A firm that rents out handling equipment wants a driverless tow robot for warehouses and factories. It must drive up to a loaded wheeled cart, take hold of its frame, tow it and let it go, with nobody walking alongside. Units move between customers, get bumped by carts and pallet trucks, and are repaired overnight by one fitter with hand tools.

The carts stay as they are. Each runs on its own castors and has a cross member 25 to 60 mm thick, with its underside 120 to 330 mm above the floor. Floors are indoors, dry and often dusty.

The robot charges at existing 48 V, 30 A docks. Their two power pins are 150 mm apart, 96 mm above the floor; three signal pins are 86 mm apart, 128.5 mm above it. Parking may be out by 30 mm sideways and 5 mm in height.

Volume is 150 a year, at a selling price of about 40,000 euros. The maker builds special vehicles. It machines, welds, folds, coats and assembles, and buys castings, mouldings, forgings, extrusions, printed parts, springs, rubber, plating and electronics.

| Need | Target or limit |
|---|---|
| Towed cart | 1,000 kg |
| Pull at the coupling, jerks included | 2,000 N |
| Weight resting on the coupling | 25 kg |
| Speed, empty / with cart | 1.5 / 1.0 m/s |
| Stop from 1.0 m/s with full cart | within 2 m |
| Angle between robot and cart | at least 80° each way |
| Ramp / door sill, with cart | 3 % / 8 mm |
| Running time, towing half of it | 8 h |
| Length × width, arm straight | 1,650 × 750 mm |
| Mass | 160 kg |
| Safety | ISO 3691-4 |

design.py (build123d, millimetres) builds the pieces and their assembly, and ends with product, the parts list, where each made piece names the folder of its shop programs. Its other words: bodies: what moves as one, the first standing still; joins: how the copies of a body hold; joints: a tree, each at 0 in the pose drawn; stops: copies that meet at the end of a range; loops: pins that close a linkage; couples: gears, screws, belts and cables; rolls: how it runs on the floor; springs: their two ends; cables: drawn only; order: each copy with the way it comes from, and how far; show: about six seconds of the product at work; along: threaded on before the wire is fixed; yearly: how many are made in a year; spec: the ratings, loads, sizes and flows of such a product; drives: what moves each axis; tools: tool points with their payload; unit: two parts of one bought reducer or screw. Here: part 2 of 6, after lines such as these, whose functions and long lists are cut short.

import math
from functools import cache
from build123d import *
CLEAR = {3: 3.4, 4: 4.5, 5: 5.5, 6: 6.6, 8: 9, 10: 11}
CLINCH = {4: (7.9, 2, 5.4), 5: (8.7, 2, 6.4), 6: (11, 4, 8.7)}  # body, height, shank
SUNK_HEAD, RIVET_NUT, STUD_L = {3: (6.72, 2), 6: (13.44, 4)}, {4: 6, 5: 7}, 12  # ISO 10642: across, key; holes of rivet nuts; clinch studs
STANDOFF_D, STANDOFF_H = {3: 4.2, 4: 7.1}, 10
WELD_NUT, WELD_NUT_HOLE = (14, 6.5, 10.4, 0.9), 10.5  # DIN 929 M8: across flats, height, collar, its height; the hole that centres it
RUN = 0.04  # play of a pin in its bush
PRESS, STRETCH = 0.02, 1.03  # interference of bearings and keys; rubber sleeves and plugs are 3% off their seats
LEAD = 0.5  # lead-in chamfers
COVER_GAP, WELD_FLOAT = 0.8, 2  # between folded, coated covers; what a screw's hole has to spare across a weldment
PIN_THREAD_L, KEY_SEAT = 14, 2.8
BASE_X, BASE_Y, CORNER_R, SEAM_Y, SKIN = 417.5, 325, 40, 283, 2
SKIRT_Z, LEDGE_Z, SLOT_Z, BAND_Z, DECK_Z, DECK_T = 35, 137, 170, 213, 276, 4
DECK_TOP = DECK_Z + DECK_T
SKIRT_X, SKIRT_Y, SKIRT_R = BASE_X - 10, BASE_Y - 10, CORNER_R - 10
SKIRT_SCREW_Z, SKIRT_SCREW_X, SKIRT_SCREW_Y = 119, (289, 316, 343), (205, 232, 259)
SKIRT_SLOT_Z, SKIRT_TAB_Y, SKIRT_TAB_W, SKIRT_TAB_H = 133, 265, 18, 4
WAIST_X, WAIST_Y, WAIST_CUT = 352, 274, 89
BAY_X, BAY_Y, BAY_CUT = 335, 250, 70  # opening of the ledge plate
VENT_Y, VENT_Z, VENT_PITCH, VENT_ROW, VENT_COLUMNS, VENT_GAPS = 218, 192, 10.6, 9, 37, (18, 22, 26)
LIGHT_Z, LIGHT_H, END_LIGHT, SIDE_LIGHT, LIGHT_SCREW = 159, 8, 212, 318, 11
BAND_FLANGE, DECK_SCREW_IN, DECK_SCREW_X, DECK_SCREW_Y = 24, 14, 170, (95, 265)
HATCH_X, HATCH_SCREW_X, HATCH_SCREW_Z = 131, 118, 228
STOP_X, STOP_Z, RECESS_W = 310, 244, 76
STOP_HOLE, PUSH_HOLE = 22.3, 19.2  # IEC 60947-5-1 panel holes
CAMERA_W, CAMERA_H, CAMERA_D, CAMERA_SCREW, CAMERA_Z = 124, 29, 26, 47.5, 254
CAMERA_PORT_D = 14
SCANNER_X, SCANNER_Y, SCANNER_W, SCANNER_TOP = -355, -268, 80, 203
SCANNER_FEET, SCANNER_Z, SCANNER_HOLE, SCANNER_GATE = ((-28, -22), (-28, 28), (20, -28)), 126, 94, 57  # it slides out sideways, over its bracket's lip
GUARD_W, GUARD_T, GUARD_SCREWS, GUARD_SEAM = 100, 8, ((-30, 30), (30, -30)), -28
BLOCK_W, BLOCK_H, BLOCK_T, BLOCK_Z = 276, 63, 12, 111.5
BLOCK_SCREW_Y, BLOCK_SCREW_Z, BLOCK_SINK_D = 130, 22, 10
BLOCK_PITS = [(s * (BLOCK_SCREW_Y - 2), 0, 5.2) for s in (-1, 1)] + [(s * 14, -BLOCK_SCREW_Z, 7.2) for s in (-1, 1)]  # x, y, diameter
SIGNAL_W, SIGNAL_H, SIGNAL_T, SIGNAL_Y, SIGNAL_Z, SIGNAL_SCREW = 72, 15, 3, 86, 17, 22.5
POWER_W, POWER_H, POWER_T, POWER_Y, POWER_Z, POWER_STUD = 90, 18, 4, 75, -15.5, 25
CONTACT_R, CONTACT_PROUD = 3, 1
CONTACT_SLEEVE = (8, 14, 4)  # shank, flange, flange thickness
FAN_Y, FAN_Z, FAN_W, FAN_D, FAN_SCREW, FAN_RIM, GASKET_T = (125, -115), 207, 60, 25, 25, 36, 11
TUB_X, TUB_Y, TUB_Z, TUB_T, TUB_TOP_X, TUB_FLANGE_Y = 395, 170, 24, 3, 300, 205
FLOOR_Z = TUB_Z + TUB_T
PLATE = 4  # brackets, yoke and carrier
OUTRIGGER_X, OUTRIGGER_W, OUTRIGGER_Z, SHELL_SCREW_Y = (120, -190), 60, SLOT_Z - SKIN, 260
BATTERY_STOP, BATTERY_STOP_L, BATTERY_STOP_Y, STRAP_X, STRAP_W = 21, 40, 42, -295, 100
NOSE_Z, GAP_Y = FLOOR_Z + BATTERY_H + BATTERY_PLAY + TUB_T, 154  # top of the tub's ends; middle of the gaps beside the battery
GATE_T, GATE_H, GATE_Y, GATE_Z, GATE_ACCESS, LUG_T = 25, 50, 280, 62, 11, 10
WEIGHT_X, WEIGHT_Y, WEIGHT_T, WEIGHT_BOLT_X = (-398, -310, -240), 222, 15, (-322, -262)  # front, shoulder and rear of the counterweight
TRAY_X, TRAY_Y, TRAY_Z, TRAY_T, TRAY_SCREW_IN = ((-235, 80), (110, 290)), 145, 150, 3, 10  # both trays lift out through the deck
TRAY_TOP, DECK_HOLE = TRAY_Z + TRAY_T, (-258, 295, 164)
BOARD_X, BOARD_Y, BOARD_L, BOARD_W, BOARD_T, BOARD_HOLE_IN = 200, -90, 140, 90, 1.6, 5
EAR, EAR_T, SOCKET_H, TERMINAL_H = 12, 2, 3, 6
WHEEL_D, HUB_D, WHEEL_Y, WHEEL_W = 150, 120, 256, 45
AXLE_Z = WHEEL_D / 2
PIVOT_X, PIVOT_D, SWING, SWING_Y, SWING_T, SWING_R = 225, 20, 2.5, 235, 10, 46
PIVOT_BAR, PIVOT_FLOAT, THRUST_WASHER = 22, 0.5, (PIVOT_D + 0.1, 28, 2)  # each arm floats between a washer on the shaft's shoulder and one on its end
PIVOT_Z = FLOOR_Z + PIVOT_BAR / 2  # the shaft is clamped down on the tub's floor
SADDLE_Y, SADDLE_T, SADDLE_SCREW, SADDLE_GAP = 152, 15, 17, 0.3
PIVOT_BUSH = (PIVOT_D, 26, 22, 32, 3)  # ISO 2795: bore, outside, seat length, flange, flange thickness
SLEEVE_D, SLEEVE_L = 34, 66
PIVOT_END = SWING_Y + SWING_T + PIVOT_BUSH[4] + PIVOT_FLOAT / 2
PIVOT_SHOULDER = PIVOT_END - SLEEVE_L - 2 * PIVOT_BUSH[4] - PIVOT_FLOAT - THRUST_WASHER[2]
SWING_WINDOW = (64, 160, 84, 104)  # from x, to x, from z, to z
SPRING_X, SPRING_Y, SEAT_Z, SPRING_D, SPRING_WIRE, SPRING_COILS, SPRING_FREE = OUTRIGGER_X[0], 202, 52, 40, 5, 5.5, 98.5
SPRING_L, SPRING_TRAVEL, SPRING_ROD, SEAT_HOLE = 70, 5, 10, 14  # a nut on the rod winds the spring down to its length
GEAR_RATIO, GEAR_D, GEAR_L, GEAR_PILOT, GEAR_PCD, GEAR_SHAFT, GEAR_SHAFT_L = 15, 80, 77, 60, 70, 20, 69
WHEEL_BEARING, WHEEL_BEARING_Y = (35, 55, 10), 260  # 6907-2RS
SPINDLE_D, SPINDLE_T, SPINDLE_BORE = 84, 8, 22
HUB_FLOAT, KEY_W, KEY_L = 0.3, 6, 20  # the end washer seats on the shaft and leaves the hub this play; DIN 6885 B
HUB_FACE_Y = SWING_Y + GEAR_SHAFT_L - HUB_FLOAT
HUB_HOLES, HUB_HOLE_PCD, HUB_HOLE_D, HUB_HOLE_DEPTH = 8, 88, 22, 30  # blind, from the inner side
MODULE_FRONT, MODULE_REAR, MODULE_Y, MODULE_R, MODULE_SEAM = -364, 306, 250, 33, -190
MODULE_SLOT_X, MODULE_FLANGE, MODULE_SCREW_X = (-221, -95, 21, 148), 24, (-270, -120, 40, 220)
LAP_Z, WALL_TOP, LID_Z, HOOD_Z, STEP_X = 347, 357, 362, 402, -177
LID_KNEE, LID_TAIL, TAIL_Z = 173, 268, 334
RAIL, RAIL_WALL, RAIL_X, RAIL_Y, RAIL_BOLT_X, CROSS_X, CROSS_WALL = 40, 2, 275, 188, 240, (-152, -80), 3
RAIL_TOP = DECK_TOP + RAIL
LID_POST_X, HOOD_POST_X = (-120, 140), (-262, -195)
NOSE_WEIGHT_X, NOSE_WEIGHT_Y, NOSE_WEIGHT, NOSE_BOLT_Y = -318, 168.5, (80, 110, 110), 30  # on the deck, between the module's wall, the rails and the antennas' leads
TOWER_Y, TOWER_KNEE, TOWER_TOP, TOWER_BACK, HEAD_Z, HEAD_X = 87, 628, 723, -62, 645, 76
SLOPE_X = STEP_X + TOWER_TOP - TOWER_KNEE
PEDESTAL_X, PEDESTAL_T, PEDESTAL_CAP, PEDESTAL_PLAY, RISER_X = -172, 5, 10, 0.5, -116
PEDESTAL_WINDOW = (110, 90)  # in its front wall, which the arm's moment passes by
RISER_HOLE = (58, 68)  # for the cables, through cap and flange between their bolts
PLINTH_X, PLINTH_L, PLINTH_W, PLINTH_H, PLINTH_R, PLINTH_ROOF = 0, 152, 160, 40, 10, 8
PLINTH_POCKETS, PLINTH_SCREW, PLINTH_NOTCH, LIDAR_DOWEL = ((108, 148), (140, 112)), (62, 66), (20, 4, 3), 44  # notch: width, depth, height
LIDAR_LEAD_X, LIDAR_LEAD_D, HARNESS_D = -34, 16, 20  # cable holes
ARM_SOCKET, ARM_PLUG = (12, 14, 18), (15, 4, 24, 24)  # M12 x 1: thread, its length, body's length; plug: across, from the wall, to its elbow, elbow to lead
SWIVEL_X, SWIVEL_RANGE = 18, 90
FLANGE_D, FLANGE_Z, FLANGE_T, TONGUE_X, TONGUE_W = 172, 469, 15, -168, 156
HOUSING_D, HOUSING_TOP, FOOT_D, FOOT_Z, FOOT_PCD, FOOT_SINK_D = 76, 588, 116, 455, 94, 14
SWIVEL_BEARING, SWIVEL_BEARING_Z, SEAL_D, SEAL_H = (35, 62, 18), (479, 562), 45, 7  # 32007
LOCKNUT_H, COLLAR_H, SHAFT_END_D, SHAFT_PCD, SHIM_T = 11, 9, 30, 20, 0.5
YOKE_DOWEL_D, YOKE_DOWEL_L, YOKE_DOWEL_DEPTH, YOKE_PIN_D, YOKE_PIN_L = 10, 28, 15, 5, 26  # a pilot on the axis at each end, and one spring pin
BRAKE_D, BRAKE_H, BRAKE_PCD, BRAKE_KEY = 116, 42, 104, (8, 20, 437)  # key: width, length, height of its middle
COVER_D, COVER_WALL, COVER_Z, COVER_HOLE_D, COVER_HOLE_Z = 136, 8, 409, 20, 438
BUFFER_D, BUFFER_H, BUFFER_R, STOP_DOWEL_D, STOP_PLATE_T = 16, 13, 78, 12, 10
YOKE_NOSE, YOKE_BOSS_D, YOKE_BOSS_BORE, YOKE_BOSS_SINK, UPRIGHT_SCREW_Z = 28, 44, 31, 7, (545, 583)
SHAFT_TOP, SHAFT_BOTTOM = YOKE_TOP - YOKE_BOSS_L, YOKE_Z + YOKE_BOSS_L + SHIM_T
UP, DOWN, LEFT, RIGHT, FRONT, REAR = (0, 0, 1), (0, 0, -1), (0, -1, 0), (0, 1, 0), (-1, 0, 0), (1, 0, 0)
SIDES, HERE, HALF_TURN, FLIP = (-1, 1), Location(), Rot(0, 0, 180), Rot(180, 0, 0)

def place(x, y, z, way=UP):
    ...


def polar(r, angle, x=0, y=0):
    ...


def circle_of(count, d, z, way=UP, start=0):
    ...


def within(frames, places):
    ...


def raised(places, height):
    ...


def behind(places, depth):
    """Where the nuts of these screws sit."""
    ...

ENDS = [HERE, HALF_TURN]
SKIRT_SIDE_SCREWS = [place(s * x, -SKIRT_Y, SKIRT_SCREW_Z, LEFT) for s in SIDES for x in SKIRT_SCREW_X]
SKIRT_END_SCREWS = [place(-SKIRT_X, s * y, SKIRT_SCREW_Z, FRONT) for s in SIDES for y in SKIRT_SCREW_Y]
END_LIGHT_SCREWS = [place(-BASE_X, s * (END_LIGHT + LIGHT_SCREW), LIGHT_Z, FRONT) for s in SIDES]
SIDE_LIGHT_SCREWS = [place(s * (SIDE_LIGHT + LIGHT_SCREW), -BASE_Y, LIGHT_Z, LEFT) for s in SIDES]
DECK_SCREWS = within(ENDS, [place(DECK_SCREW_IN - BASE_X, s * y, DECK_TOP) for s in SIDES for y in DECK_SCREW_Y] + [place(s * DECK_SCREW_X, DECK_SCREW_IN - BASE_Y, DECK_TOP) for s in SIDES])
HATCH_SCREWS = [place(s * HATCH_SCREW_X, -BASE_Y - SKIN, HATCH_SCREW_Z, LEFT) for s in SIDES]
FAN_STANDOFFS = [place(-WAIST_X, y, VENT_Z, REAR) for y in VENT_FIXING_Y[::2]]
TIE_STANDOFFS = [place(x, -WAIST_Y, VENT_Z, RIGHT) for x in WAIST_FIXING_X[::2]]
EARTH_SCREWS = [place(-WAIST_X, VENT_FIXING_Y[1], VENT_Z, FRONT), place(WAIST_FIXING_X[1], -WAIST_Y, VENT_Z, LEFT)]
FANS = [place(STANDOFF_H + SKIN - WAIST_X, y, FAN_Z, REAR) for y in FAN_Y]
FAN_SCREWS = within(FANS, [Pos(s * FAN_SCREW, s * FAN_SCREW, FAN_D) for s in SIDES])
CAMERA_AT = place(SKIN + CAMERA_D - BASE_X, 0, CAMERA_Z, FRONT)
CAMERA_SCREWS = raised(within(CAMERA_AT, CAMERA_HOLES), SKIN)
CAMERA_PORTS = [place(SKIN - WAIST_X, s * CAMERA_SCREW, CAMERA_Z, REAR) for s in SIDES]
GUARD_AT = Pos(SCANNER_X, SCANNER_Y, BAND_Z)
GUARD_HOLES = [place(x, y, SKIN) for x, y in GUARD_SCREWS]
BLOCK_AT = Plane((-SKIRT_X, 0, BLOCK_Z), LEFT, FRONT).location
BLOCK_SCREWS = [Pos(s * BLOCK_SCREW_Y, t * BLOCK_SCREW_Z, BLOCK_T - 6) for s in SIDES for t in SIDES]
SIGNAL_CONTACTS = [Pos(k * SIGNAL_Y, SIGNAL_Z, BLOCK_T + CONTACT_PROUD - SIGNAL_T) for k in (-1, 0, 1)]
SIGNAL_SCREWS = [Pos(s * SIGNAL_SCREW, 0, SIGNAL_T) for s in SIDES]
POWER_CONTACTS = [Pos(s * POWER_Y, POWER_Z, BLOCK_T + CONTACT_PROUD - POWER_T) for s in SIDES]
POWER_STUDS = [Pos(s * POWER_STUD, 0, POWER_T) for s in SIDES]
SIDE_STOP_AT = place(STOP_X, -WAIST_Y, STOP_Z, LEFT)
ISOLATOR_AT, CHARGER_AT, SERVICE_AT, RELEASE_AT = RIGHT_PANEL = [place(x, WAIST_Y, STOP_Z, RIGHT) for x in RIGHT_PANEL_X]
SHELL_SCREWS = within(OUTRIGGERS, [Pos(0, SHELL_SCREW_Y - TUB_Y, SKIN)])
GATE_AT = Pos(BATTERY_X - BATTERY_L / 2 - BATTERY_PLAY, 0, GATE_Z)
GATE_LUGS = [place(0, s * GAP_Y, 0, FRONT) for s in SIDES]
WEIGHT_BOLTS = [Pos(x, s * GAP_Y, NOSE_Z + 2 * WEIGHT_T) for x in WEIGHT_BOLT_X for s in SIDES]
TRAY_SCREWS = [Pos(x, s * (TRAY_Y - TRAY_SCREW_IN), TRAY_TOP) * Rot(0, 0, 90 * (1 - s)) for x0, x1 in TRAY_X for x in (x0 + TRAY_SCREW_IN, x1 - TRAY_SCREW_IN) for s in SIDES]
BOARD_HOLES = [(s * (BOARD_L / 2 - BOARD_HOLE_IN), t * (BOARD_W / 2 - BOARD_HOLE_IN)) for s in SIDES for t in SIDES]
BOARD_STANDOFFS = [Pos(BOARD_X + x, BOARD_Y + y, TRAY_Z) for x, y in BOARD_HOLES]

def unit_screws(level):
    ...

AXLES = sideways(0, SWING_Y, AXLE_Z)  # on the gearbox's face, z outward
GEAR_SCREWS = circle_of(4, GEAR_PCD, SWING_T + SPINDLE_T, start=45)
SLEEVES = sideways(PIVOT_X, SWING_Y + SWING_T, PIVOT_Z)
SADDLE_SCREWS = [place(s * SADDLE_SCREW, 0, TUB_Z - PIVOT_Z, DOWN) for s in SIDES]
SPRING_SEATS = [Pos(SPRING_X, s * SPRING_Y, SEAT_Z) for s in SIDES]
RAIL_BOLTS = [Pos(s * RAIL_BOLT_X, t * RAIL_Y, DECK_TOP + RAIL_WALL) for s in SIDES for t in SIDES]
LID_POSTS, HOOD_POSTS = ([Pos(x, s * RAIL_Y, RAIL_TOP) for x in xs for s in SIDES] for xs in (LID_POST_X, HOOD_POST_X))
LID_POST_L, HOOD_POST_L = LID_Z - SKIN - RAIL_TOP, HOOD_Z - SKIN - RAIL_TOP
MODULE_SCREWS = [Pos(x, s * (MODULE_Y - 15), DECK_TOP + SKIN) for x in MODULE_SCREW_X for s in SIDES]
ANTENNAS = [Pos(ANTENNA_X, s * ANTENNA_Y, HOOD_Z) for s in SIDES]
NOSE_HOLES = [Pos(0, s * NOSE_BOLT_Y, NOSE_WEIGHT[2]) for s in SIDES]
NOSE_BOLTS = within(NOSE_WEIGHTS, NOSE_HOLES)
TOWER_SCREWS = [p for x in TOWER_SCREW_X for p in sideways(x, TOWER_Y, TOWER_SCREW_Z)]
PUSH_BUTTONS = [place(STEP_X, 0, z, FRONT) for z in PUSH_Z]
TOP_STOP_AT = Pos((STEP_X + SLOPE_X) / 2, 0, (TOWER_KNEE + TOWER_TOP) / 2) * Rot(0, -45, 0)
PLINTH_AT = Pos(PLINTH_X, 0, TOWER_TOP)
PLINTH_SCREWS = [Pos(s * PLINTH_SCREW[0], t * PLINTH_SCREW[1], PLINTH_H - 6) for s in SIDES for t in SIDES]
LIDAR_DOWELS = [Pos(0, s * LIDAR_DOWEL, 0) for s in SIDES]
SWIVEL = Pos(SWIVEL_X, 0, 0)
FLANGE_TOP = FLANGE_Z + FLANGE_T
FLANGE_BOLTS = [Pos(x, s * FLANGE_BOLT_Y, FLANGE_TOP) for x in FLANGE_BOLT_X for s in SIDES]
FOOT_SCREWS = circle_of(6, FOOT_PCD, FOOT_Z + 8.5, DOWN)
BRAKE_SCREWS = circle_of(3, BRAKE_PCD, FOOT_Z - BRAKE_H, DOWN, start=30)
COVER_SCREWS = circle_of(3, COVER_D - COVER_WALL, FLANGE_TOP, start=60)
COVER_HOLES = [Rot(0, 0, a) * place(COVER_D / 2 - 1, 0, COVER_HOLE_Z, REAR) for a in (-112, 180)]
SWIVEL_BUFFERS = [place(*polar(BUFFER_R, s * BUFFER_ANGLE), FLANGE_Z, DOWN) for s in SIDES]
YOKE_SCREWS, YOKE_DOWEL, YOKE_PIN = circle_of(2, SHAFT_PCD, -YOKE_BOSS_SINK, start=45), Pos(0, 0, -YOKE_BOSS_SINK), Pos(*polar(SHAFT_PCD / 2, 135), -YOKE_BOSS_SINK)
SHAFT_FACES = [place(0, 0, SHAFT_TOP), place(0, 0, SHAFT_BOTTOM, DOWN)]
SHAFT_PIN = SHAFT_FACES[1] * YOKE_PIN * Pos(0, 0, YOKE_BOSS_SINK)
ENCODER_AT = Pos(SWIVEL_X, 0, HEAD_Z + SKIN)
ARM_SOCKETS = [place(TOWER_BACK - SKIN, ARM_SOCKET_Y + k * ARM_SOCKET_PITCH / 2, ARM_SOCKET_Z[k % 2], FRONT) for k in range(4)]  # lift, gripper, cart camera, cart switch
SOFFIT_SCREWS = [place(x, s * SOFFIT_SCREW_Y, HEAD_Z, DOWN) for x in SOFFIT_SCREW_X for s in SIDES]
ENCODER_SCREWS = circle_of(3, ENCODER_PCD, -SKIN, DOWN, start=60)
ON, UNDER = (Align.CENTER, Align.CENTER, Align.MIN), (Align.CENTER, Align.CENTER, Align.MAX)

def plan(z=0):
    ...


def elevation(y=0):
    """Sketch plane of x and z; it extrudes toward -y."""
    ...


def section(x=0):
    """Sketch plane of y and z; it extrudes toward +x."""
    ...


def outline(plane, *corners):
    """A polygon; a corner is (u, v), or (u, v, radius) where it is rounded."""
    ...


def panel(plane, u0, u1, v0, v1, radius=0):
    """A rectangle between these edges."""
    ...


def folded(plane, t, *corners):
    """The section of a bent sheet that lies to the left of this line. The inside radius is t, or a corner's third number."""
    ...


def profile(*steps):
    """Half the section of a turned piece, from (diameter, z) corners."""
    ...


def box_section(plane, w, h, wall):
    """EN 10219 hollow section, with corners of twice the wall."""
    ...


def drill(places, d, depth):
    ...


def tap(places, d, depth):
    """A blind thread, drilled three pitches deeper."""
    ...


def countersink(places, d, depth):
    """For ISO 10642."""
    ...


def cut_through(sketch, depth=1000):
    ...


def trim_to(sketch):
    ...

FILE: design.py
@cache
def make_outrigger():
    x, reach = OUTRIGGER_W / 2, WAIST_Y - TUB_Y
    with BuildPart() as outrigger:
        extrude(folded(elevation(reach), PLATE, (x, -36), (x, 0), (-x, 0), (-x, -36)), reach)
        cut_through(outline(section(), (20, -36), (reach, -24), (reach, -36)))
        drill([Pos(0, SPRING_Y - TUB_Y, 0)], SPRING_ROD, PLATE)
        drill([Pos(0, SHELL_SCREW_Y - TUB_Y, 0)], CLINCH[6][2], PLATE)
    return outrigger.part


@cache
def make_battery_stop():
    with BuildPart() as stop:
        extrude(folded(elevation(), TUB_T, (0, BATTERY_STOP), (0, 0), (BATTERY_STOP, 0)), BATTERY_STOP_L / 2, both=True)
    return stop.part


def make_battery_gate():
    """A solid bar across the whole nose: it takes the pack's push in a stop, and helps to balance the arm."""
    with BuildPart() as gate:
        Box(GATE_T, 2 * GATE_Y, GATE_H, align=(Align.MAX, Align.CENTER, Align.CENTER))
        drill(raised(GATE_LUGS, GATE_T), CLEAR[8], GATE_T)
        drill([Pos(SCANNER_X + SCANNER_FEET[1][0] - GATE_AT.position.X, s * (SCANNER_Y + SCANNER_FEET[1][1]), GATE_H / 2) for s in SIDES], GATE_ACCESS, GATE_H)  # reaches a screw of the scanner
    return gate.part


@cache
def make_gate_lug():
    side = 2 * (TUB_Y - TUB_T - GAP_Y)
    with BuildPart() as lug:
        Box(side, side, LUG_T, align=UNDER)
        drill([HERE], 8, LUG_T)
    return lug.part


def make_battery_strap():
    """Keeps the battery down, ties the tub's walls against the front castors, and carries the counterweight."""
    with BuildPart() as strap:
        extrude(panel(plan(NOSE_Z), STRAP_X - STRAP_W / 2, STRAP_X + STRAP_W / 2, TUB_T - TUB_Y, TUB_Y - TUB_T), -TUB_T)
        drill(WEIGHT_BOLTS, WELD_NUT_HOLE, 2 * WEIGHT_T + TUB_T)
    return strap.part


@cache
def make_counterweight():
    """Two of these keep the nose down against the loaded arm and the push of the suspension springs, which alone load the tyres."""
    front, shoulder, rear = WEIGHT_X
    half = [(front, WEIGHT_Y, 8), (shoulder, WEIGHT_Y, 8), (shoulder, TUB_Y - TUB_T - 2, 6), (rear, TUB_Y - TUB_T - 2, 8)]
    with BuildPart() as weight:
        extrude(outline(plan(NOSE_Z), *[(x, -y, r) for x, y, r in half], *half[::-1]), WEIGHT_T)
        drill(WEIGHT_BOLTS, CLEAR[8], 2 * WEIGHT_T)
    return weight.part


@cache
def make_tray_tab():
    with BuildPart() as tab:
        extrude(outline(plan(), (-15, -10, 4), (15, -10, 4), (15, TUB_Y - TUB_T - TRAY_Y + TRAY_SCREW_IN), (-15, TUB_Y - TUB_T - TRAY_Y + TRAY_SCREW_IN)), -PLATE)
        drill([HERE], 5, PLATE)
    return tab.part


def tray(x0, x1):
    with BuildPart() as plate:
        extrude(panel(plan(TRAY_Z), x0, x1, -TRAY_Y, TRAY_Y, 4), TRAY_T)
        drill(TRAY_SCREWS, 5 + WELD_FLOAT, TRAY_T)
        drill(unit_screws(TRAY_TOP), 4, EAR_T + TRAY_T)
        drill(raised(BOARD_STANDOFFS, TRAY_T), STANDOFF_D[3], TRAY_T)
    return plate.part


def make_electronics_tray():
    return tray(*TRAY_X[0])


def make_rear_tray():
    return tray(*TRAY_X[1])


def make_arm_board():
    with BuildPart() as board:
        with BuildSketch():
            Rectangle(BOARD_L, BOARD_W)
            with Locations(*BOARD_HOLES):
                Circle(1.6, mode=Mode.SUBTRACT)
        extrude(amount=BOARD_T)
    return board.part


# ---- Drives
def make_pivot_shaft():
    d = PIVOT_D - RUN
    half = [(PIVOT_BAR, PIVOT_SHOULDER), (d, PIVOT_SHOULDER), (d, PIVOT_END - LEAD), (d - 2 * LEAD, PIVOT_END), (0, PIVOT_END)]
    with BuildPart() as shaft:
        revolve(profile(*[(across, -z) for across, z in half[::-1]], *half))
        tap([place(0, 0, s * PIVOT_END, (0, 0, s)) for s in SIDES], 8, 16)
    return shaft.part


@cache
def make_pivot_saddle():
    """Its feet stand clear of the floor, which its screws spring up to them: that squeezes the shaft."""
    r, foot, x = PIVOT_BAR / 2, FLOOR_Z + SADDLE_GAP - PIVOT_Z, SADDLE_SCREW + 6
    with BuildPart() as saddle:
        with BuildSketch(elevation()):
            add(outline(plan(), (-x, foot), (x, foot), (x, r + 10, 6), (-x, r + 10, 6)))
            Circle(r, mode=Mode.SUBTRACT)
            Rectangle(2 * r, 2 * r, align=(Align.CENTER, Align.MAX), mode=Mode.SUBTRACT)
        extrude(amount=SADDLE_T / 2, both=True)
        tap(raised(SADDLE_SCREWS, -TUB_T - SADDLE_GAP), 6, 15)
    return saddle.part


def make_right_swing_arm():
    y, seat, bend, half, relief = SWING_Y + SWING_T, SEAT_Z - SWING_T, 12, 25, 15
    root, low, high, end = SEAT_Z + bend, AXLE_Z - SWING_R, AXLE_Z + SWING_R, PIVOT_X + 8
    tab = [(SPRING_X - half - relief, low, 20), (SPRING_X - half - relief, root + 8, 6), (SPRING_X - half, root + 8, 6), (SPRING_X - half, root)]
    with BuildPart() as arm:
        extrude(outline(elevation(y), (-SWING_R, low, SWING_R - 1), *tab, *[(2 * SPRING_X - x, *rest) for x, *rest in tab[::-1]], (PIVOT_X, low), (end, PIVOT_Z), (end, 66, 8), (SPRING_X + 45, high, 40), (-SWING_R, high, SWING_R - 1)), SWING_T)
        extrude(folded(section(SPRING_X - half), SWING_T, (SPRING_Y - 22, seat), (y, seat, bend), (y, root + 2)), 2 * half)
        cut_through(panel(elevation(y), *SWING_WINDOW, 9), SWING_T)
        drill(SLEEVES, SLEEVE_D + 0.2, SWING_T)  # coped to the sleeve
        drill(raised(AXLES, SWING_T), GEAR_PILOT, SWING_T)
        drill(within(AXLES, GEAR_SCREWS), CLEAR[6], SWING_T + SPINDLE_T)
        drill(SPRING_SEATS, SEAT_HOLE, SWING_T)
    return arm.part


def make_left_swing_arm():
    with BuildPart() as arm:
        add(make_right_swing_arm())
        mirror(about=Plane.XZ, mode=Mode.REPLACE)
    return arm.part


def sleeve(outside, bore, length):
    """A tube about its middle, with lead-ins for a bush at each end."""
    z = length / 2
    with BuildPart() as tube:
        revolve(profile((bore + 2 * LEAD, -z), (outside - 2 * LEAD, -z), (outside, LEAD - z), (outside, z - LEAD), (outside - 2 * LEAD, z), (bore + 2 * LEAD, z), (bore, z - LEAD), (bore, LEAD - z)))
    return tube.part


@cache
def make_pivot_sleeve():
    return sleeve(SLEEVE_D, PIVOT_BUSH[1], SLEEVE_L)


@cache
def make_wheel_spindle():
    pilot, seat, shoulder = GEAR_PILOT - RUN, WHEEL_BEARING[0] - PRESS, WHEEL_BEARING_Y - SWING_Y  # g6: the wheel slides on with its bearings
    flange, end = SWING_T + SPINDLE_T, shoulder + 2 * WHEEL_BEARING[2]
    with BuildPart() as spindle:
        revolve(profile((SPINDLE_BORE, 4), (pilot - 1, 4), (pilot, 4 + LEAD), (pilot, SWING_T), (SPINDLE_D, SWING_T), (SPINDLE_D, flange), (40, flange), (40, shoulder), (seat, shoulder), (seat, end - 1),
                        (seat - 1, end), (SPINDLE_BORE, end)))
        drill(GEAR_SCREWS, CLEAR[6], SPINDLE_T)
    return spindle.part


@cache
def make_wheel_hub():
    inner, face, seat = WHEEL_Y - SWING_Y, HUB_FACE_Y - SWING_Y, WHEEL_BEARING_Y - SWING_Y
    outer, floor, bore = inner + WHEEL_W, seat + 2 * WHEEL_BEARING[2], WHEEL_BEARING[1] - PRESS
    with BuildPart() as hub:
        revolve(profile((112, inner), (HUB_D - 2, inner), (HUB_D, inner + 1), (HUB_D, outer - 1), (HUB_D - 2, outer), (110, outer), (102, face), (GEAR_SHAFT, face), (GEAR_SHAFT, floor + 3), (GEAR_SHAFT + 2, floor + 2), (49, floor + 2),
                        (49, floor), (bore, floor), (bore, seat + LEAD), (bore + 2 * LEAD, seat), (112, seat)))
        cut_through(panel(plan(), 0, GEAR_SHAFT / 2 + KEY_SEAT, -KEY_W / 2, KEY_W / 2))  # DIN 6885 keyway
        drill(circle_of(HUB_HOLES, HUB_HOLE_PCD, inner, DOWN), HUB_HOLE_D, HUB_HOLE_DEPTH)
    return hub.part


@cache
def make_suspension_spring():
    return ring(SPRING_D - 2 * SPRING_WIRE, SPRING_D, SPRING_L)


# ---- Body shell
def inside_walls(z):
    return panel(plan(z), SKIN - BASE_X, BASE_X - SKIN, SKIN - BASE_Y, BASE_Y - SKIN, CORNER_R - SKIN)


def clipped(z, x, y, cut):
    """A rectangle without the two corners where the scanners stand."""
    return outline(plan(z), (cut - x, -y), (x, -y), (x, y - cut), (x - cut, y), (-x, y), (-x, cut - y))


def side_wall(z, x, y, radius):
    """The left wall of a tier, rolled round both corners as far as the seams."""
    return folded(plan(z), SKIN, (-x, -SEAM_Y), (-x, -y, radius - SKIN), (x, -y, radius - SKIN), (x, -SEAM_Y))


def band_flange(x0, x1):
    extrude(folded(section(x0), SKIN, (BAND_FLANGE - BASE_Y, DECK_Z), (-BASE_Y, DECK_Z), (-BASE_Y, DECK_Z - 10)), x1 - x0)


def make_ledge_plate():
    """Welded to the ledge's ends; the side covers come off, and leave it open beside each scanner."""
    x, y, r = BASE_X - SKIN, BASE_Y - SKIN - COVER_GAP, SCANNER_HOLE / 2
    with BuildPart() as plate:
        with BuildSketch(plan(SLOT_Z - SKIN)):
            RectangleRounded(2 * (x - COVER_GAP), 2 * y, CORNER_R - SKIN - COVER_GAP)
            Rectangle(2 * x, 2 * (SEAM_Y - COVER_GAP))
            with PolarLocations(0, 2):
                add(panel(plan(), -BASE_X, SCANNER_X + SCANNER_GATE, -BASE_Y, COVER_GAP - SEAM_Y), mode=Mode.SUBTRACT)
                add(panel(plan(), SCANNER_X - r, SCANNER_X + r, -BASE_Y, SCANNER_Y), mode=Mode.SUBTRACT)
        extrude(amount=SKIN)
        cut_through(clipped(0, BAY_X, BAY_Y, BAY_CUT))
        drill(within(ENDS, [Pos(SCANNER_X, SCANNER_Y, SLOT_Z)]), SCANNER_HOLE, SKIN)
        drill(SHELL_SCREWS, 6 + WELD_FLOAT, SKIN)
    return plate.part


@cache
def make_ledge_corner():
    with BuildPart() as corner:
        extrude(inside_walls(SLOT_Z - SKIN), SKIN)
        trim_to(panel(plan(), -BASE_X, SCANNER_X + SCANNER_GATE - COVER_GAP, -BASE_Y, -SEAM_Y))
        drill([Pos(SCANNER_X, SCANNER_Y, SLOT_Z)], SCANNER_HOLE, SKIN)
    return corner.part


@cache
def make_side_sill():
    """Joins a side skirt to the ledge above it, as one cover."""
    with BuildPart() as sill:
        extrude(inside_walls(LEDGE_Z), SKIN)
        cut_through(panel(plan(), SKIN - SKIRT_X, SKIRT_X - SKIN, SKIN - SKIRT_Y, SKIRT_Y - SKIN, SKIRT_R - SKIN))
        trim_to(panel(plan(), -BASE_X, BASE_X, -BASE_Y, -SEAM_Y))
    return sill.part


@cache
def make_ledge_side():
    with BuildPart() as wall:
        extrude(side_wall(LEDGE_Z, BASE_X, BASE_Y, CORNER_R), SLOT_Z - LEDGE_Z)
        cut_through(panel(elevation(), -SIDE_LIGHT, SIDE_LIGHT, LIGHT_Z - LIGHT_H / 2, LIGHT_Z + LIGHT_H / 2))
        drill(SIDE_LIGHT_SCREWS, CLEAR[4], SKIN)
    return wall.part


def ledge_end():
    with BuildPart() as wall:
        extrude(panel(section(-BASE_X), COVER_GAP - SEAM_Y, SEAM_Y - COVER_GAP, LEDGE_Z, SLOT_Z), SKIN)
        cut_through(panel(section(), -END_LIGHT, END_LIGHT, LIGHT_Z - LIGHT_H / 2, LIGHT_Z + LIGHT_H / 2))
        drill(END_LIGHT_SCREWS, CLEAR[4], SKIN)
    return wall.part


def make_ledge_rear():
    return ledge_end()


def make_ledge_front():
    with BuildPart() as wall:
        add(ledge_end())
        cut_through(panel(section(), -BLOCK_W / 2 - 1, BLOCK_W / 2 + 1, SKIRT_Z, BLOCK_Z + BLOCK_H / 2 + 0.5))
    return wall.part


@cache
def waist():
    """From behind one scanner, along an end with its vent and along a side, to the other scanner."""
    vents = [(VENT_Y - k * VENT_PITCH, VENT_Z + s * VENT_ROW) for k in range(VENT_COLUMNS) if k not in VENT_GAPS for s in SIDES]
    vents += [(VENT_Y - (k + 0.5) * VENT_PITCH, VENT_Z) for k in range(VENT_COLUMNS) if k not in VENT_GAPS and k + 1 not in VENT_GAPS]
    with BuildPart() as wall:
        extrude(folded(plan(SLOT_Z), SKIN, (WAIST_X - WAIST_CUT, WAIST_Y), (-WAIST_X, WAIST_Y), (-WAIST_X, WAIST_CUT - WAIST_Y), (WAIST_CUT - WAIST_X - 1.5, 1.5 - WAIST_Y)), DECK_Z - SLOT_Z)
        vent = extrude(outline(section(-WAIST_X - 1), *[polar(4, a) for a in range(30, 360, 60)]), 2 * SKIN, mode=Mode.PRIVATE)
        with Locations(*[(0, y, z) for y, z in vents]):
            add(vent, mode=Mode.SUBTRACT)
        drill(CAMERA_PORTS, CAMERA_PORT_D, SKIN)  # for the driver and the camera's lead
    return wall.part


def hand_hole(y):
    cut_through(panel(elevation(y), 26 - HATCH_X, HATCH_X - 26, BAND_Z + 8, DECK_Z - 13, 6), 2 * SKIN)


def make_front_waist():
    with BuildPart() as wall:
        add(waist())
        drill(raised(FAN_STANDOFFS, SKIN), STANDOFF_D[4], SKIN)
        drill(EARTH_SCREWS, CLEAR[5], SKIN)
        drill(RIGHT_PANEL, STOP_HOLE, SKIN)
    return wall.part


def make_rear_waist():
    with BuildPart() as wall:
        add(waist(), rotation=(0, 0, 180))
        drill(raised(TIE_STANDOFFS, SKIN), STANDOFF_D[4], SKIN)
        drill(EARTH_SCREWS, CLEAR[5], SKIN)
        drill([SIDE_STOP_AT], STOP_HOLE, SKIN)
        hand_hole(-WAIST_Y)
    return wall.part


def stop_recess():
    return panel(plan(), STOP_X - RECESS_W / 2, STOP_X + RECESS_W / 2, -BASE_Y - 1, -WAIST_Y)


def make_band_floor():
    with BuildPart() as floor:
        extrude(inside_walls(BAND_Z), SKIN)
        cut_through(clipped(0, WAIST_X, WAIST_Y, WAIST_CUT))
        cut_through(panel(plan(), STOP_X - RECESS_W / 2 - SKIN, STOP_X + RECESS_W / 2 + SKIN, -BASE_Y, -BAY_Y))
        cut_through(panel(plan(), STOP_X - RECESS_W / 2 - 5, STOP_X + RECESS_W / 2 + 5, -BASE_Y, 5 - BASE_Y))  # clears the walls' bends
        drill(within(within(ENDS, [GUARD_AT]), GUARD_HOLES), CLEAR[4], SKIN)
    return floor.part


@cache
def make_band_end():
    with BuildPart() as wall:
        extrude(folded(elevation(), SKIN, (BAND_FLANGE - BASE_X, DECK_Z), (-BASE_X, DECK_Z), (-BASE_X, BAND_Z)), SEAM_Y, both=True)
        cut_through(panel(section(), -CAMERA_W / 2 - 4, CAMERA_W / 2 + 4, DECK_Z - 2 * SKIN - 0.5, DECK_TOP))  # the camera is lowered in here
        with BuildSketch(section(-BASE_X)):
            with Locations((0, CAMERA_Z)):
                SlotOverall(CAMERA_W - 3, CAMERA_H - 6)
        extrude(amount=SKIN, mode=Mode.SUBTRACT)
        drill(DECK_SCREWS, CLINCH[5][2], DECK_T + SKIN)
    return wall.part


def make_left_band():
    end = STOP_X - RECESS_W / 2
    with BuildPart() as wall:
        extrude(folded(plan(BAND_Z), SKIN, (-BASE_X, -SEAM_Y), (-BASE_X, -BASE_Y, CORNER_R - SKIN), (end, -BASE_Y), (end, -WAIST_Y - 0.2)), DECK_Z - BAND_Z)
        flanged(-DECK_SCREW_X - 30, DECK_SCREW_X + 30)
        hand_hole(-BASE_Y)
        drill(HATCH_SCREWS, CLINCH[6][2], 2 * SKIN)
    return wall.part


def flanged(x0, x1):
    """Turns the top of the left wall in under the deck, with a relief at each end."""
    cut_through(panel(elevation(), x0 - SKIN, x1 + SKIN, DECK_Z - 2 * SKIN - 1, DECK_TOP))
    band_flange(x0, x1)
    drill(DECK_SCREWS, CLINCH[5][2], DECK_T + SKIN)

def make_band_corner():
    start = STOP_X + RECESS_W / 2
    with BuildPart() as wall:
        extrude(folded(plan(BAND_Z), SKIN, (start, -WAIST_Y - 0.2), (start, -BASE_Y), (BASE_X, -BASE_Y, CORNER_R - SKIN), (BASE_X, -SEAM_Y)), DECK_Z - BAND_Z)
    return wall.part


def make_right_band():
    with BuildPart() as wall:
        extrude(side_wall(BAND_Z, BASE_X, BASE_Y, CORNER_R), DECK_Z - BAND_Z)
        flanged(-DECK_SCREW_X - 30, DECK_SCREW_X + 30)
        hand_hole(-BASE_Y)  # open, for the isolator, the sockets and the brake release
    return wall.part


@cache
def make_camera_bracket():
    x, z = CAMERA_AT.position.X, BAND_Z + SKIN
    with BuildPart() as bracket:
        extrude(folded(elevation(), SKIN, (x, CAMERA_Z + 10), (x, z), (x + 22, z)), CAMERA_W / 2 - 4, both=True)
        cut_through(panel(section(), 15, 35, CAMERA_Z - 7, CAMERA_Z + 11))  # the plug
        drill(CAMERA_SCREWS, CLEAR[4], SKIN)
    return bracket.part


def make_hatch():
    with BuildPart() as hatch:
        extrude(panel(elevation(-BASE_Y), -HATCH_X, HATCH_X, BAND_Z, DECK_Z + 1, 1), SKIN)
        drill(HATCH_SCREWS, CLEAR[6], SKIN)
    return hatch.part


def make_deck():
    with BuildPart() as deck:
        extrude(panel(plan(DECK_Z), -BASE_X, BASE_X, -BASE_Y, BASE_Y, CORNER_R), DECK_T)
        cut_through(stop_recess())
        cut_through(panel(plan(), *DECK_HOLE[:2], -DECK_HOLE[2], DECK_HOLE[2], 10))  # hood and lid open onto the electronics
        drill(DECK_SCREWS, 5 + WELD_FLOAT, DECK_T)
        drill(RAIL_BOLTS, CLEAR[8], RAIL_WALL + DECK_T)
        drill(MODULE_SCREWS + unit_screws(DECK_TOP), 4, SKIN + DECK_T)
        drill(NOSE_BOLTS, CLINCH[6][2], NOSE_WEIGHT[2] + DECK_T)
    return deck.part


@cache
def make_scanner_guard():
    w = GUARD_W / 2
    with BuildPart() as guard:
        extrude(outline(plan(-GUARD_T), (-w, -w, 20), (w, -w, 6), (w, w - 18), (w - 18, w), (-w, w, 6), (-w, GUARD_SEAM + 1), (1 - w, GUARD_SEAM), (-w, GUARD_SEAM - 1)), GUARD_T)
        drill(GUARD_HOLES, 4, SKIN + GUARD_T)
    return guard.part


def skirt_slots(screws):
    """A long hole for each screw, and a small slot over each outer screw of a row."""
    with BuildSketch(*[Plane(p) for p in screws]) as holes:
        SlotCenterToCenter(WELD_FLOAT, CLEAR[4])
    extrude(holes.sketch, -SKIN, mode=Mode.SUBTRACT)
    with Locations(*[Pos(0, 0, SKIRT_SLOT_Z - SKIRT_SCREW_Z) * p for k, p in enumerate(screws) if k % 3 != 1]):
        Box(10, 3, 2 * SKIN, mode=Mode.SUBTRACT)


@cache
def make_side_skirt():
    with BuildPart() as skirt:
        extrude(side_wall(SKIRT_Z, SKIRT_X, SKIRT_Y, SKIRT_R), LEDGE_Z - SKIRT_Z)
        skirt_slots(SKIRT_SIDE_SCREWS)
    return skirt.part


def make_rear_skirt():
    with BuildPart() as skirt:
        extrude(panel(section(-SKIRT_X), 0.4 - SEAM_Y, SEAM_Y - 0.4, SKIRT_Z, LEDGE_Z), SKIN)
        for y in (-SKIRT_TAB_Y, SKIRT_TAB_Y):
            extrude(panel(section(-SKIRT_X), y - SKIRT_TAB_W / 2, y + SKIRT_TAB_W / 2, SKIRT_Z - SKIRT_TAB_H, SKIRT_Z), SKIN)
        skirt_slots(SKIRT_END_SCREWS)
    return skirt.part


def make_front_skirt():
    with BuildPart() as skirt:
        add(make_rear_skirt())
        extrude(panel(section(-SKIRT_X), -BLOCK_W / 2, BLOCK_W / 2, LEDGE_Z, BLOCK_Z + BLOCK_H / 2), SKIN)
        cut_through(panel(section(), -118, 118, BLOCK_Z - 25, BLOCK_Z + 24, 4))  # the contacts' terminals
        drill(within(BLOCK_AT, BLOCK_SCREWS), CLINCH[5][2], BLOCK_T)
    return skirt.part


def diffuser(half):
    with BuildPart() as strip:
        Box(2 * half - 0.6, LIGHT_H - 0.4, SKIN, align=ON)
    return strip.part


@cache
def make_end_diffuser():
    return diffuser(END_LIGHT)


@cache
def make_side_diffuser():
    return diffuser(SIDE_LIGHT)


def make_contact_block():
    with BuildPart() as block:
        extrude(panel(plan(), -BLOCK_W / 2, BLOCK_W / 2, -BLOCK_H / 2, BLOCK_H / 2, 2), BLOCK_T)
        for places, w, h in ((SIGNAL_CONTACTS, SIGNAL_W, SIGNAL_H), (POWER_CONTACTS, POWER_W, POWER_H)):
            with BuildSketch(*[Plane(p) for p in places]):
                RectangleRounded(w + 0.4, h + 0.4, CONTACT_R + 0.2)
            extrude(amount=BLOCK_T, mode=Mode.SUBTRACT)
        drill(raised(BLOCK_SCREWS, BLOCK_T), BLOCK_SINK_D, BLOCK_T)
        drill(BLOCK_SCREWS, CLEAR[5], BLOCK_T)
        drill(within(SIGNAL_CONTACTS, SIGNAL_SCREWS), 3, 2 * BLOCK_T)
        drill(within(POWER_CONTACTS, POWER_STUDS), CONTACT_SLEEVE[0] + 0.2, 2 * BLOCK_T)
        for x, y, d in BLOCK_PITS:
            drill([Pos(x, y, BLOCK_T)], d, 6)
    return block.part


@cache
def make_signal_contact():
    with BuildPart() as contact:
        extrude(panel(plan(), -SIGNAL_W / 2, SIGNAL_W / 2, -SIGNAL_H / 2, SIGNAL_H / 2, CONTACT_R), SIGNAL_T)
        countersink(SIGNAL_SCREWS, 3, SIGNAL_T)  # flush, for the dock's pins
    return contact.part


@cache
def make_power_contact():
    with BuildPart() as contact:
        extrude(panel(plan(), -POWER_W / 2, POWER_W / 2, -POWER_H / 2, POWER_H / 2, CONTACT_R), POWER_T)
        drill(POWER_STUDS, 5, POWER_T)  # flush clinch studs
    return contact.part


@cache
def make_contact_sleeve():
    """Reaches through the block to the contact, so that the stud's nut clamps metal only."""
    (d, flange, thick), length = CONTACT_SLEEVE, BLOCK_T + CONTACT_PROUD - POWER_T
    with BuildPart() as part:
        revolve(profile((CLEAR[5], -length), (d - 0.6, -length), (d, 0.3 - length), (d, 0), (flange, 0), (flange, thick), (CLEAR[5], thick)))
    return part.part


def make_fan_plate():
    with BuildPart() as plate:
        extrude(panel(section(STANDOFF_H - WAIST_X), FAN_Y[1] - FAN_RIM, FAN_Y[0] + FAN_RIM, FAN_Z - FAN_RIM, FAN_Z + FAN_RIM, 4), SKIN)
        drill(FANS, FAN_W - 3, SKIN)
        drill(FAN_SCREWS, CLINCH[4][2], FAN_D + SKIN)
        drill(raised(FAN_STANDOFFS, STANDOFF_H + SKIN), CLEAR[4], SKIN)
        drill(behind(EARTH_SCREWS, STANDOFF_H + SKIN), 18, SKIN)
    return plate.part


# ---- Top module and tower
@cache
def make_nose_weight():
    """Two of these give the nose its margin against a full load on the hook; they unscrew from above, under the hood."""
    with BuildPart() as weight:
        Box(*NOSE_WEIGHT, align=ON)
        drill(NOSE_HOLES, CLEAR[6], NOSE_WEIGHT[2])
    return weight.part


@cache
def make_rail():
    with BuildPart() as rail:
        extrude(box_section(section(), RAIL, RAIL, RAIL_WALL), RAIL_X, both=True)
        drill([Pos(s * RAIL_BOLT_X, 0, RAIL / 2) for s in SIDES], 16, RAIL_WALL)
        drill([Pos(s * RAIL_BOLT_X, 0, RAIL / 2) for s in SIDES], CLEAR[8], RAIL)
        drill([Pos(x, 0, RAIL / 2) for x in LID_POST_X + HOOD_POST_X], RIVET_NUT[5], RAIL_WALL)
    return rail.part


@cache
def make_cross_tube():
    with BuildPart() as tube:
        extrude(box_section(elevation(), RAIL, RAIL, CROSS_WALL), RAIL_Y - RAIL / 2, both=True)
        drill([place(0, 0, -RAIL / 2, DOWN)], 6.5, CROSS_WALL)  # vent
    return tube.part


def make_pedestal():
    y = TOWER_Y - SKIN - PEDESTAL_PLAY
    with BuildPart() as pedestal:
        extrude(folded(plan(RAIL_TOP), PEDESTAL_T, (TOWER_BACK, y), (PEDESTAL_X, y), (PEDESTAL_X, -y), (TOWER_BACK, -y)), FLANGE_Z - PEDESTAL_CAP - RAIL_TOP)
        with BuildSketch(section(PEDESTAL_X)):
            with Locations((0, (RAIL_TOP + FLANGE_Z - PEDESTAL_CAP) / 2)):
                RectangleRounded(*PEDESTAL_WINDOW, 20)
        extrude(amount=PEDESTAL_T, mode=Mode.SUBTRACT)
        drill(TOWER_SCREWS, 5, SKIN + PEDESTAL_PLAY + PEDESTAL_T)
    return pedestal.part


def riser_hole(x):
    length, width = RISER_HOLE
    cut_through(panel(plan(), x - length / 2, x + length / 2, -width / 2, width / 2, 20))


def make_pedestal_cap():
    y = TOWER_Y - SKIN - PEDESTAL_PLAY - 3
    with BuildPart() as cap:
        extrude(panel(plan(FLANGE_Z), PEDESTAL_X + 3, TOWER_BACK, -y, y, 7), -PEDESTAL_CAP)
        riser_hole(RISER_X)
        drill(FLANGE_BOLTS, 10, FLANGE_T + PEDESTAL_CAP)
    return cap.part


def module_wall(corners, feet):
    """A wall through these corners. Each foot is a side and a stretch along it where the wall turns in on the deck."""
    with BuildPart() as wall:
        extrude(folded(plan(DECK_TOP), SKIN, *corners), LID_Z - DECK_TOP)
        trim_to(outline(elevation(), (-BASE_X, 0), (BASE_X, 0), (BASE_X, TAIL_Z), (LID_TAIL, TAIL_Z), (LID_KNEE, LID_Z), (LID_KNEE - 4, LID_Z), (LID_KNEE - 4, WALL_TOP), (-BASE_X, WALL_TOP)))
        for x in MODULE_SLOT_X:  # a slit round a small tongue
            cut_through(panel(elevation(), x - 4.5, x + 4.5, LAP_Z - 13, LAP_Z + 2) - panel(elevation(), x - 2.5, x + 2.5, LAP_Z - 11, LAP_Z + 2))
        for s, first, last in feet:
            x0, x1 = MODULE_SCREW_X[first] - 25, MODULE_SCREW_X[last] + 25
            cut_through(panel(elevation(s * MODULE_Y), x0 - SKIN, x1 + SKIN, DECK_Z, DECK_TOP + 2 * SKIN + 1), 2 * SKIN)
            extrude(folded(section(x0), SKIN, *[(s * (MODULE_Y - MODULE_FLANGE), DECK_TOP), (s * MODULE_Y, DECK_TOP), (s * MODULE_Y, DECK_TOP + 10)][::s]), x1 - x0)
        drill(MODULE_SCREWS, CLEAR[4], SKIN)
    return wall.part


def make_module_front():
    r = MODULE_R - SKIN  # the seams are on the right and at the rear
    return module_wall([(MODULE_SEAM, MODULE_Y), (MODULE_FRONT, MODULE_Y, r), (MODULE_FRONT, -MODULE_Y, r), (MODULE_REAR, -MODULE_Y, r), (MODULE_REAR, -0.2)], [(-1, 0, -1), (1, 0, 0)])


def make_module_rear():
    return module_wall([(MODULE_REAR, 0.2), (MODULE_REAR, MODULE_Y, MODULE_R - SKIN), (MODULE_SEAM + 0.4, MODULE_Y)], [(1, 1, -1)])


def make_lid():
    """It clears the tower: lifted off its posts, it slides out under the arm."""
    x, y, lap, front = MODULE_REAR - SKIN - COVER_GAP, MODULE_Y - SKIN - COVER_GAP, MODULE_Y + SKIN + COVER_GAP, STEP_X + 0.3
    with BuildPart() as lid:
        extrude(folded(elevation(), SKIN, (MODULE_REAR, TAIL_Z), (LID_TAIL, TAIL_Z), (LID_KNEE, LID_Z), (front, LID_Z)), y, both=True)
        trim_to(outline(plan(), (front, -y), (x, -y, MODULE_R - SKIN), (x, y, MODULE_R - SKIN), (front, y)))
        extrude(folded(section(front), SKIN, (lap, LAP_Z), (lap, LID_Z), (-lap, LID_Z), (-lap, LAP_Z)), LID_KNEE - 5 - front)
        cut_through(panel(plan(), STEP_X, TOWER_BACK + COVER_GAP, -TOWER_Y - COVER_GAP, TOWER_Y + COVER_GAP))
        drill(raised(LID_POSTS, LID_POST_L + SKIN), CLEAR[5], SKIN)
    return lid.part


def make_hood_wall():
    x, y, r = MODULE_FRONT - SKIN - COVER_GAP, MODULE_Y + SKIN + COVER_GAP, MODULE_R + COVER_GAP
    with BuildPart() as wall:
        extrude(folded(plan(LAP_Z), SKIN, (STEP_X, y), (x, y, r), (x, -y, r), (STEP_X, -y)), HOOD_Z - LAP_Z)
    return wall.part


def make_hood_top():
    x, y, r, rear = MODULE_FRONT - COVER_GAP, MODULE_Y + COVER_GAP, MODULE_R + COVER_GAP, STEP_X - COVER_GAP
    with BuildPart() as top:
        extrude(folded(elevation(), SKIN, (rear, LID_Z), (rear, HOOD_Z), (x, HOOD_Z)), y, both=True)
        trim_to(outline(plan(), (x, -y, r), (STEP_X, -y), (STEP_X, y), (x, y, r)))
        drill(raised(HOOD_POSTS, HOOD_POST_L + SKIN), CLEAR[5], SKIN)
        drill(ANTENNAS, 6.5, SKIN)
    return top.part


def make_tower_shell():
    """One sheet: front, slope and top, each with a flange to either side. The flanges meet in mitres."""
    ridge = [(HEAD_X, TOWER_TOP), (SLOPE_X, TOWER_TOP), (STEP_X, TOWER_KNEE), (STEP_X, LID_Z)]
    mitre, gap, relief, web = math.tan(math.radians(22.5)), 0.3, 3, TOWER_Y - 2 * SKIN
    upper, lower = (SLOPE_X + (TOWER_TOP - HEAD_Z) * mitre, HEAD_Z), (TOWER_BACK, TOWER_KNEE - (TOWER_BACK - STEP_X) * mitre)
    cheeks = [[ridge[0], (SLOPE_X + gap, TOWER_TOP), (upper[0] + gap, HEAD_Z), (HEAD_X, HEAD_Z)],
              [(SLOPE_X - 10 * mitre - gap, TOWER_TOP + 10), (STEP_X - 10, TOWER_KNEE + 10 * mitre + gap), (TOWER_BACK, lower[1] + gap), (TOWER_BACK, HEAD_Z), (upper[0] - gap, HEAD_Z)],
              [(STEP_X, TOWER_KNEE - gap), ridge[3], (TOWER_BACK, LID_Z), (TOWER_BACK, lower[1] - gap)]]
    with BuildPart() as shell:
        extrude(folded(elevation(), SKIN, *ridge), web, both=True)
        for k, cheek in enumerate(cheeks):
            start, end = (Vector(x, 0, z) for x, z in ridge[k : k + 2])
            way = (end - start).normalized()
            start, end = start + way * relief * (k > 0), end - way * relief * (k < 2)
            channel = extrude(folded(Plane(start, RIGHT, way), SKIN, (-TOWER_Y, 120), (-TOWER_Y, 0), (TOWER_Y, 0), (TOWER_Y, 120)), (end - start).length, mode=Mode.PRIVATE)
            add(channel & extrude(outline(elevation(), *cheek), BASE_Y, both=True, mode=Mode.PRIVATE))
        cut_through(panel(plan(TOWER_TOP), PLINTH_X - 50, PLINTH_X + 50, -50, 50, 10), 10)  # under the plinth
        drill(within(PLINTH_AT, PLINTH_SCREWS), CLINCH[5][2], PLINTH_H)
        drill([TOP_STOP_AT], STOP_HOLE, SKIN)
        drill(PUSH_BUTTONS, PUSH_HOLE, SKIN)
        drill(TOWER_SCREWS, CLEAR[5], SKIN)
    return shell.part


def make_tower_back():
    with BuildPart() as back:
        extrude(folded(elevation(), SKIN, (TOWER_BACK, FLANGE_TOP + 14), (TOWER_BACK, HEAD_Z), (HEAD_X, HEAD_Z), (HEAD_X, TOWER_TOP - 2 * SKIN)), TOWER_Y - SKIN, both=True)
        drill([ENCODER_AT], 24, SKIN)
        drill(within(ENCODER_AT, ENCODER_SCREWS), CLEAR[3], SKIN)
        drill(ARM_SOCKETS, ARM_SOCKET[0] + 0.3, SKIN)
        drill(SOFFIT_SCREWS, CLINCH[5][2], SKIN)
    return back.part


def make_plinth():
    width, depth, height = PLINTH_NOTCH
    with BuildPart() as plinth:
        with BuildSketch():
            RectangleRounded(PLINTH_L, PLINTH_W, PLINTH_R)
        extrude(amount=PLINTH_H)
        chamfer(plinth.edges().group_by(Axis.Z)[-1], 1)
        with BuildSketch():
            for pocket in PLINTH_POCKETS:
                RectangleRounded(*pocket, PLINTH_R)
        extrude(amount=PLINTH_H - PLINTH_ROOF, mode=Mode.SUBTRACT)
        with BuildSketch():
            with GridLocations(PLINTH_L + 2 * depth, 0, 2, 1):
                RectangleRounded(4 * depth, width, depth - 0.5)
            with GridLocations(0, PLINTH_W + 2 * depth, 1, 2):
                RectangleRounded(width, 4 * depth, depth - 0.5)
        extrude(amount=height, mode=Mode.SUBTRACT)
        drill(raised(PLINTH_SCREWS, 6), BLOCK_SINK_D, 6)
        drill(PLINTH_SCREWS, CLEAR[5], PLINTH_H)
        drill([Pos(0, 0, PLINTH_H)], 6.8, PLINTH_ROOF)  # 1/4-20 lidar screw
        drill(raised(LIDAR_DOWELS, PLINTH_H), 4, PLINTH_ROOF)
        drill([Pos(LIDAR_LEAD_X, 0, PLINTH_H)], LIDAR_LEAD_D, PLINTH_ROOF)
    return plinth.part


# ---- Swivel
def make_swivel_flange():
    with BuildPart() as flange:
        with BuildSketch(plan(FLANGE_Z)):
            Circle(FLANGE_D / 2)
            add(panel(plan(), TONGUE_X - SWIVEL_X, 0, -TONGUE_W / 2, TONGUE_W / 2, 8))
        extrude(amount=FLANGE_T)
        drill([Pos(0, 0, FLANGE_TOP)], HOUSING_D, FLANGE_T)
        riser_hole(RISER_X - SWIVEL_X)
        drill(within(SWIVEL.inverse(), FLANGE_BOLTS), CLEAR[10], FLANGE_T)
        drill(FOOT_SCREWS, 8, 2 * FLANGE_T)
        drill(COVER_SCREWS, CLEAR[4], FLANGE_T)
        drill(SWIVEL_BUFFERS, STOP_DOWEL_D, FLANGE_T)
    return flange.part


def make_swivel_housing():
    bore, d, waist = SWIVEL_BEARING[1] - PRESS, HOUSING_D - RUN, 55
    lower, upper = SWIVEL_BEARING_Z[0] + SWIVEL_BEARING[2], SWIVEL_BEARING_Z[1]
    with BuildPart() as housing:
        revolve(profile((bore + 2, FOOT_Z), (FOOT_D, FOOT_Z), (FOOT_D, FLANGE_Z), (d, FLANGE_Z), (d, HOUSING_TOP - 1), (d - 2, HOUSING_TOP), (bore + 2, HOUSING_TOP), (bore, HOUSING_TOP - 1),
                        (bore, upper), (waist, upper), (waist, lower), (bore, lower), (bore, FOOT_Z + 1)))
        drill(raised(FOOT_SCREWS, 10), FOOT_SINK_D, 10)
        drill(FOOT_SCREWS, CLEAR[8], 10)
        drill(BRAKE_SCREWS, 5, FLANGE_Z - FOOT_Z + BRAKE_H)
    return housing.part


def make_swivel_shaft():
    d, bottom, top, collar = SWIVEL_BEARING[0], SHAFT_BOTTOM, SHAFT_TOP, SWIVEL_BEARING_Z[1] + SWIVEL_BEARING[2]
    thread, seat = FOOT_Z + 1, SWIVEL_BEARING_Z[1]  # the upper cone is pressed on; the lower one slides, for the nut to set
    width, length, middle = BRAKE_KEY
    with BuildPart() as shaft:
        revolve(profile((0, bottom), (SHAFT_END_D - RUN - 2, bottom), (SHAFT_END_D - RUN, bottom + 1), (SHAFT_END_D - RUN, thread), (d - 3, thread), (d, thread + 1.5),
                        (d, seat - 1), (d + PRESS, seat), (d + PRESS, collar), (SEAL_D, collar), (SEAL_D, top - 1), (SEAL_D - 2, top), (0, top)))
        with BuildSketch(section(SHAFT_END_D / 2 - 4)):
            with Locations((0, middle)):
                SlotOverall(length, width - PRESS, rotation=90)  # DIN 6885 keyway, P9
        extrude(amount=5, mode=Mode.SUBTRACT)
        tap(within(SHAFT_FACES, raised(YOKE_SCREWS, YOKE_BOSS_SINK)), 6, 14)
        drill(SHAFT_FACES, YOKE_DOWEL_D, YOKE_DOWEL_DEPTH)
        drill([SHAFT_PIN], YOKE_PIN_D, YOKE_DOWEL_DEPTH)
    return shaft.part


def make_seal_collar():
    """Lies between locknut and lower cone; the seal that keeps the grease off the brake runs on it."""
    return sleeve(SEAL_D, SWIVEL_BEARING[0] + RUN, COLLAR_H)


def make_brake_cover():
    bore, rim = COVER_D - 2 * COVER_WALL, COVER_Z + 16
    with BuildPart() as cover:
        revolve(profile((bore, COVER_Z), (COVER_D - 1, COVER_Z), (COVER_D, COVER_Z + LEAD), (COVER_D, rim), (COVER_D - 2, rim), (COVER_D - 2, FLANGE_Z), (bore, FLANGE_Z)))
        tap(raised(COVER_SCREWS, -FLANGE_T), 4, 12)
        drill(raised(COVER_HOLES, 1), COVER_HOLE_D, COVER_WALL + 4)  # for a feeler gauge, and for the brake's lead
    return cover.part
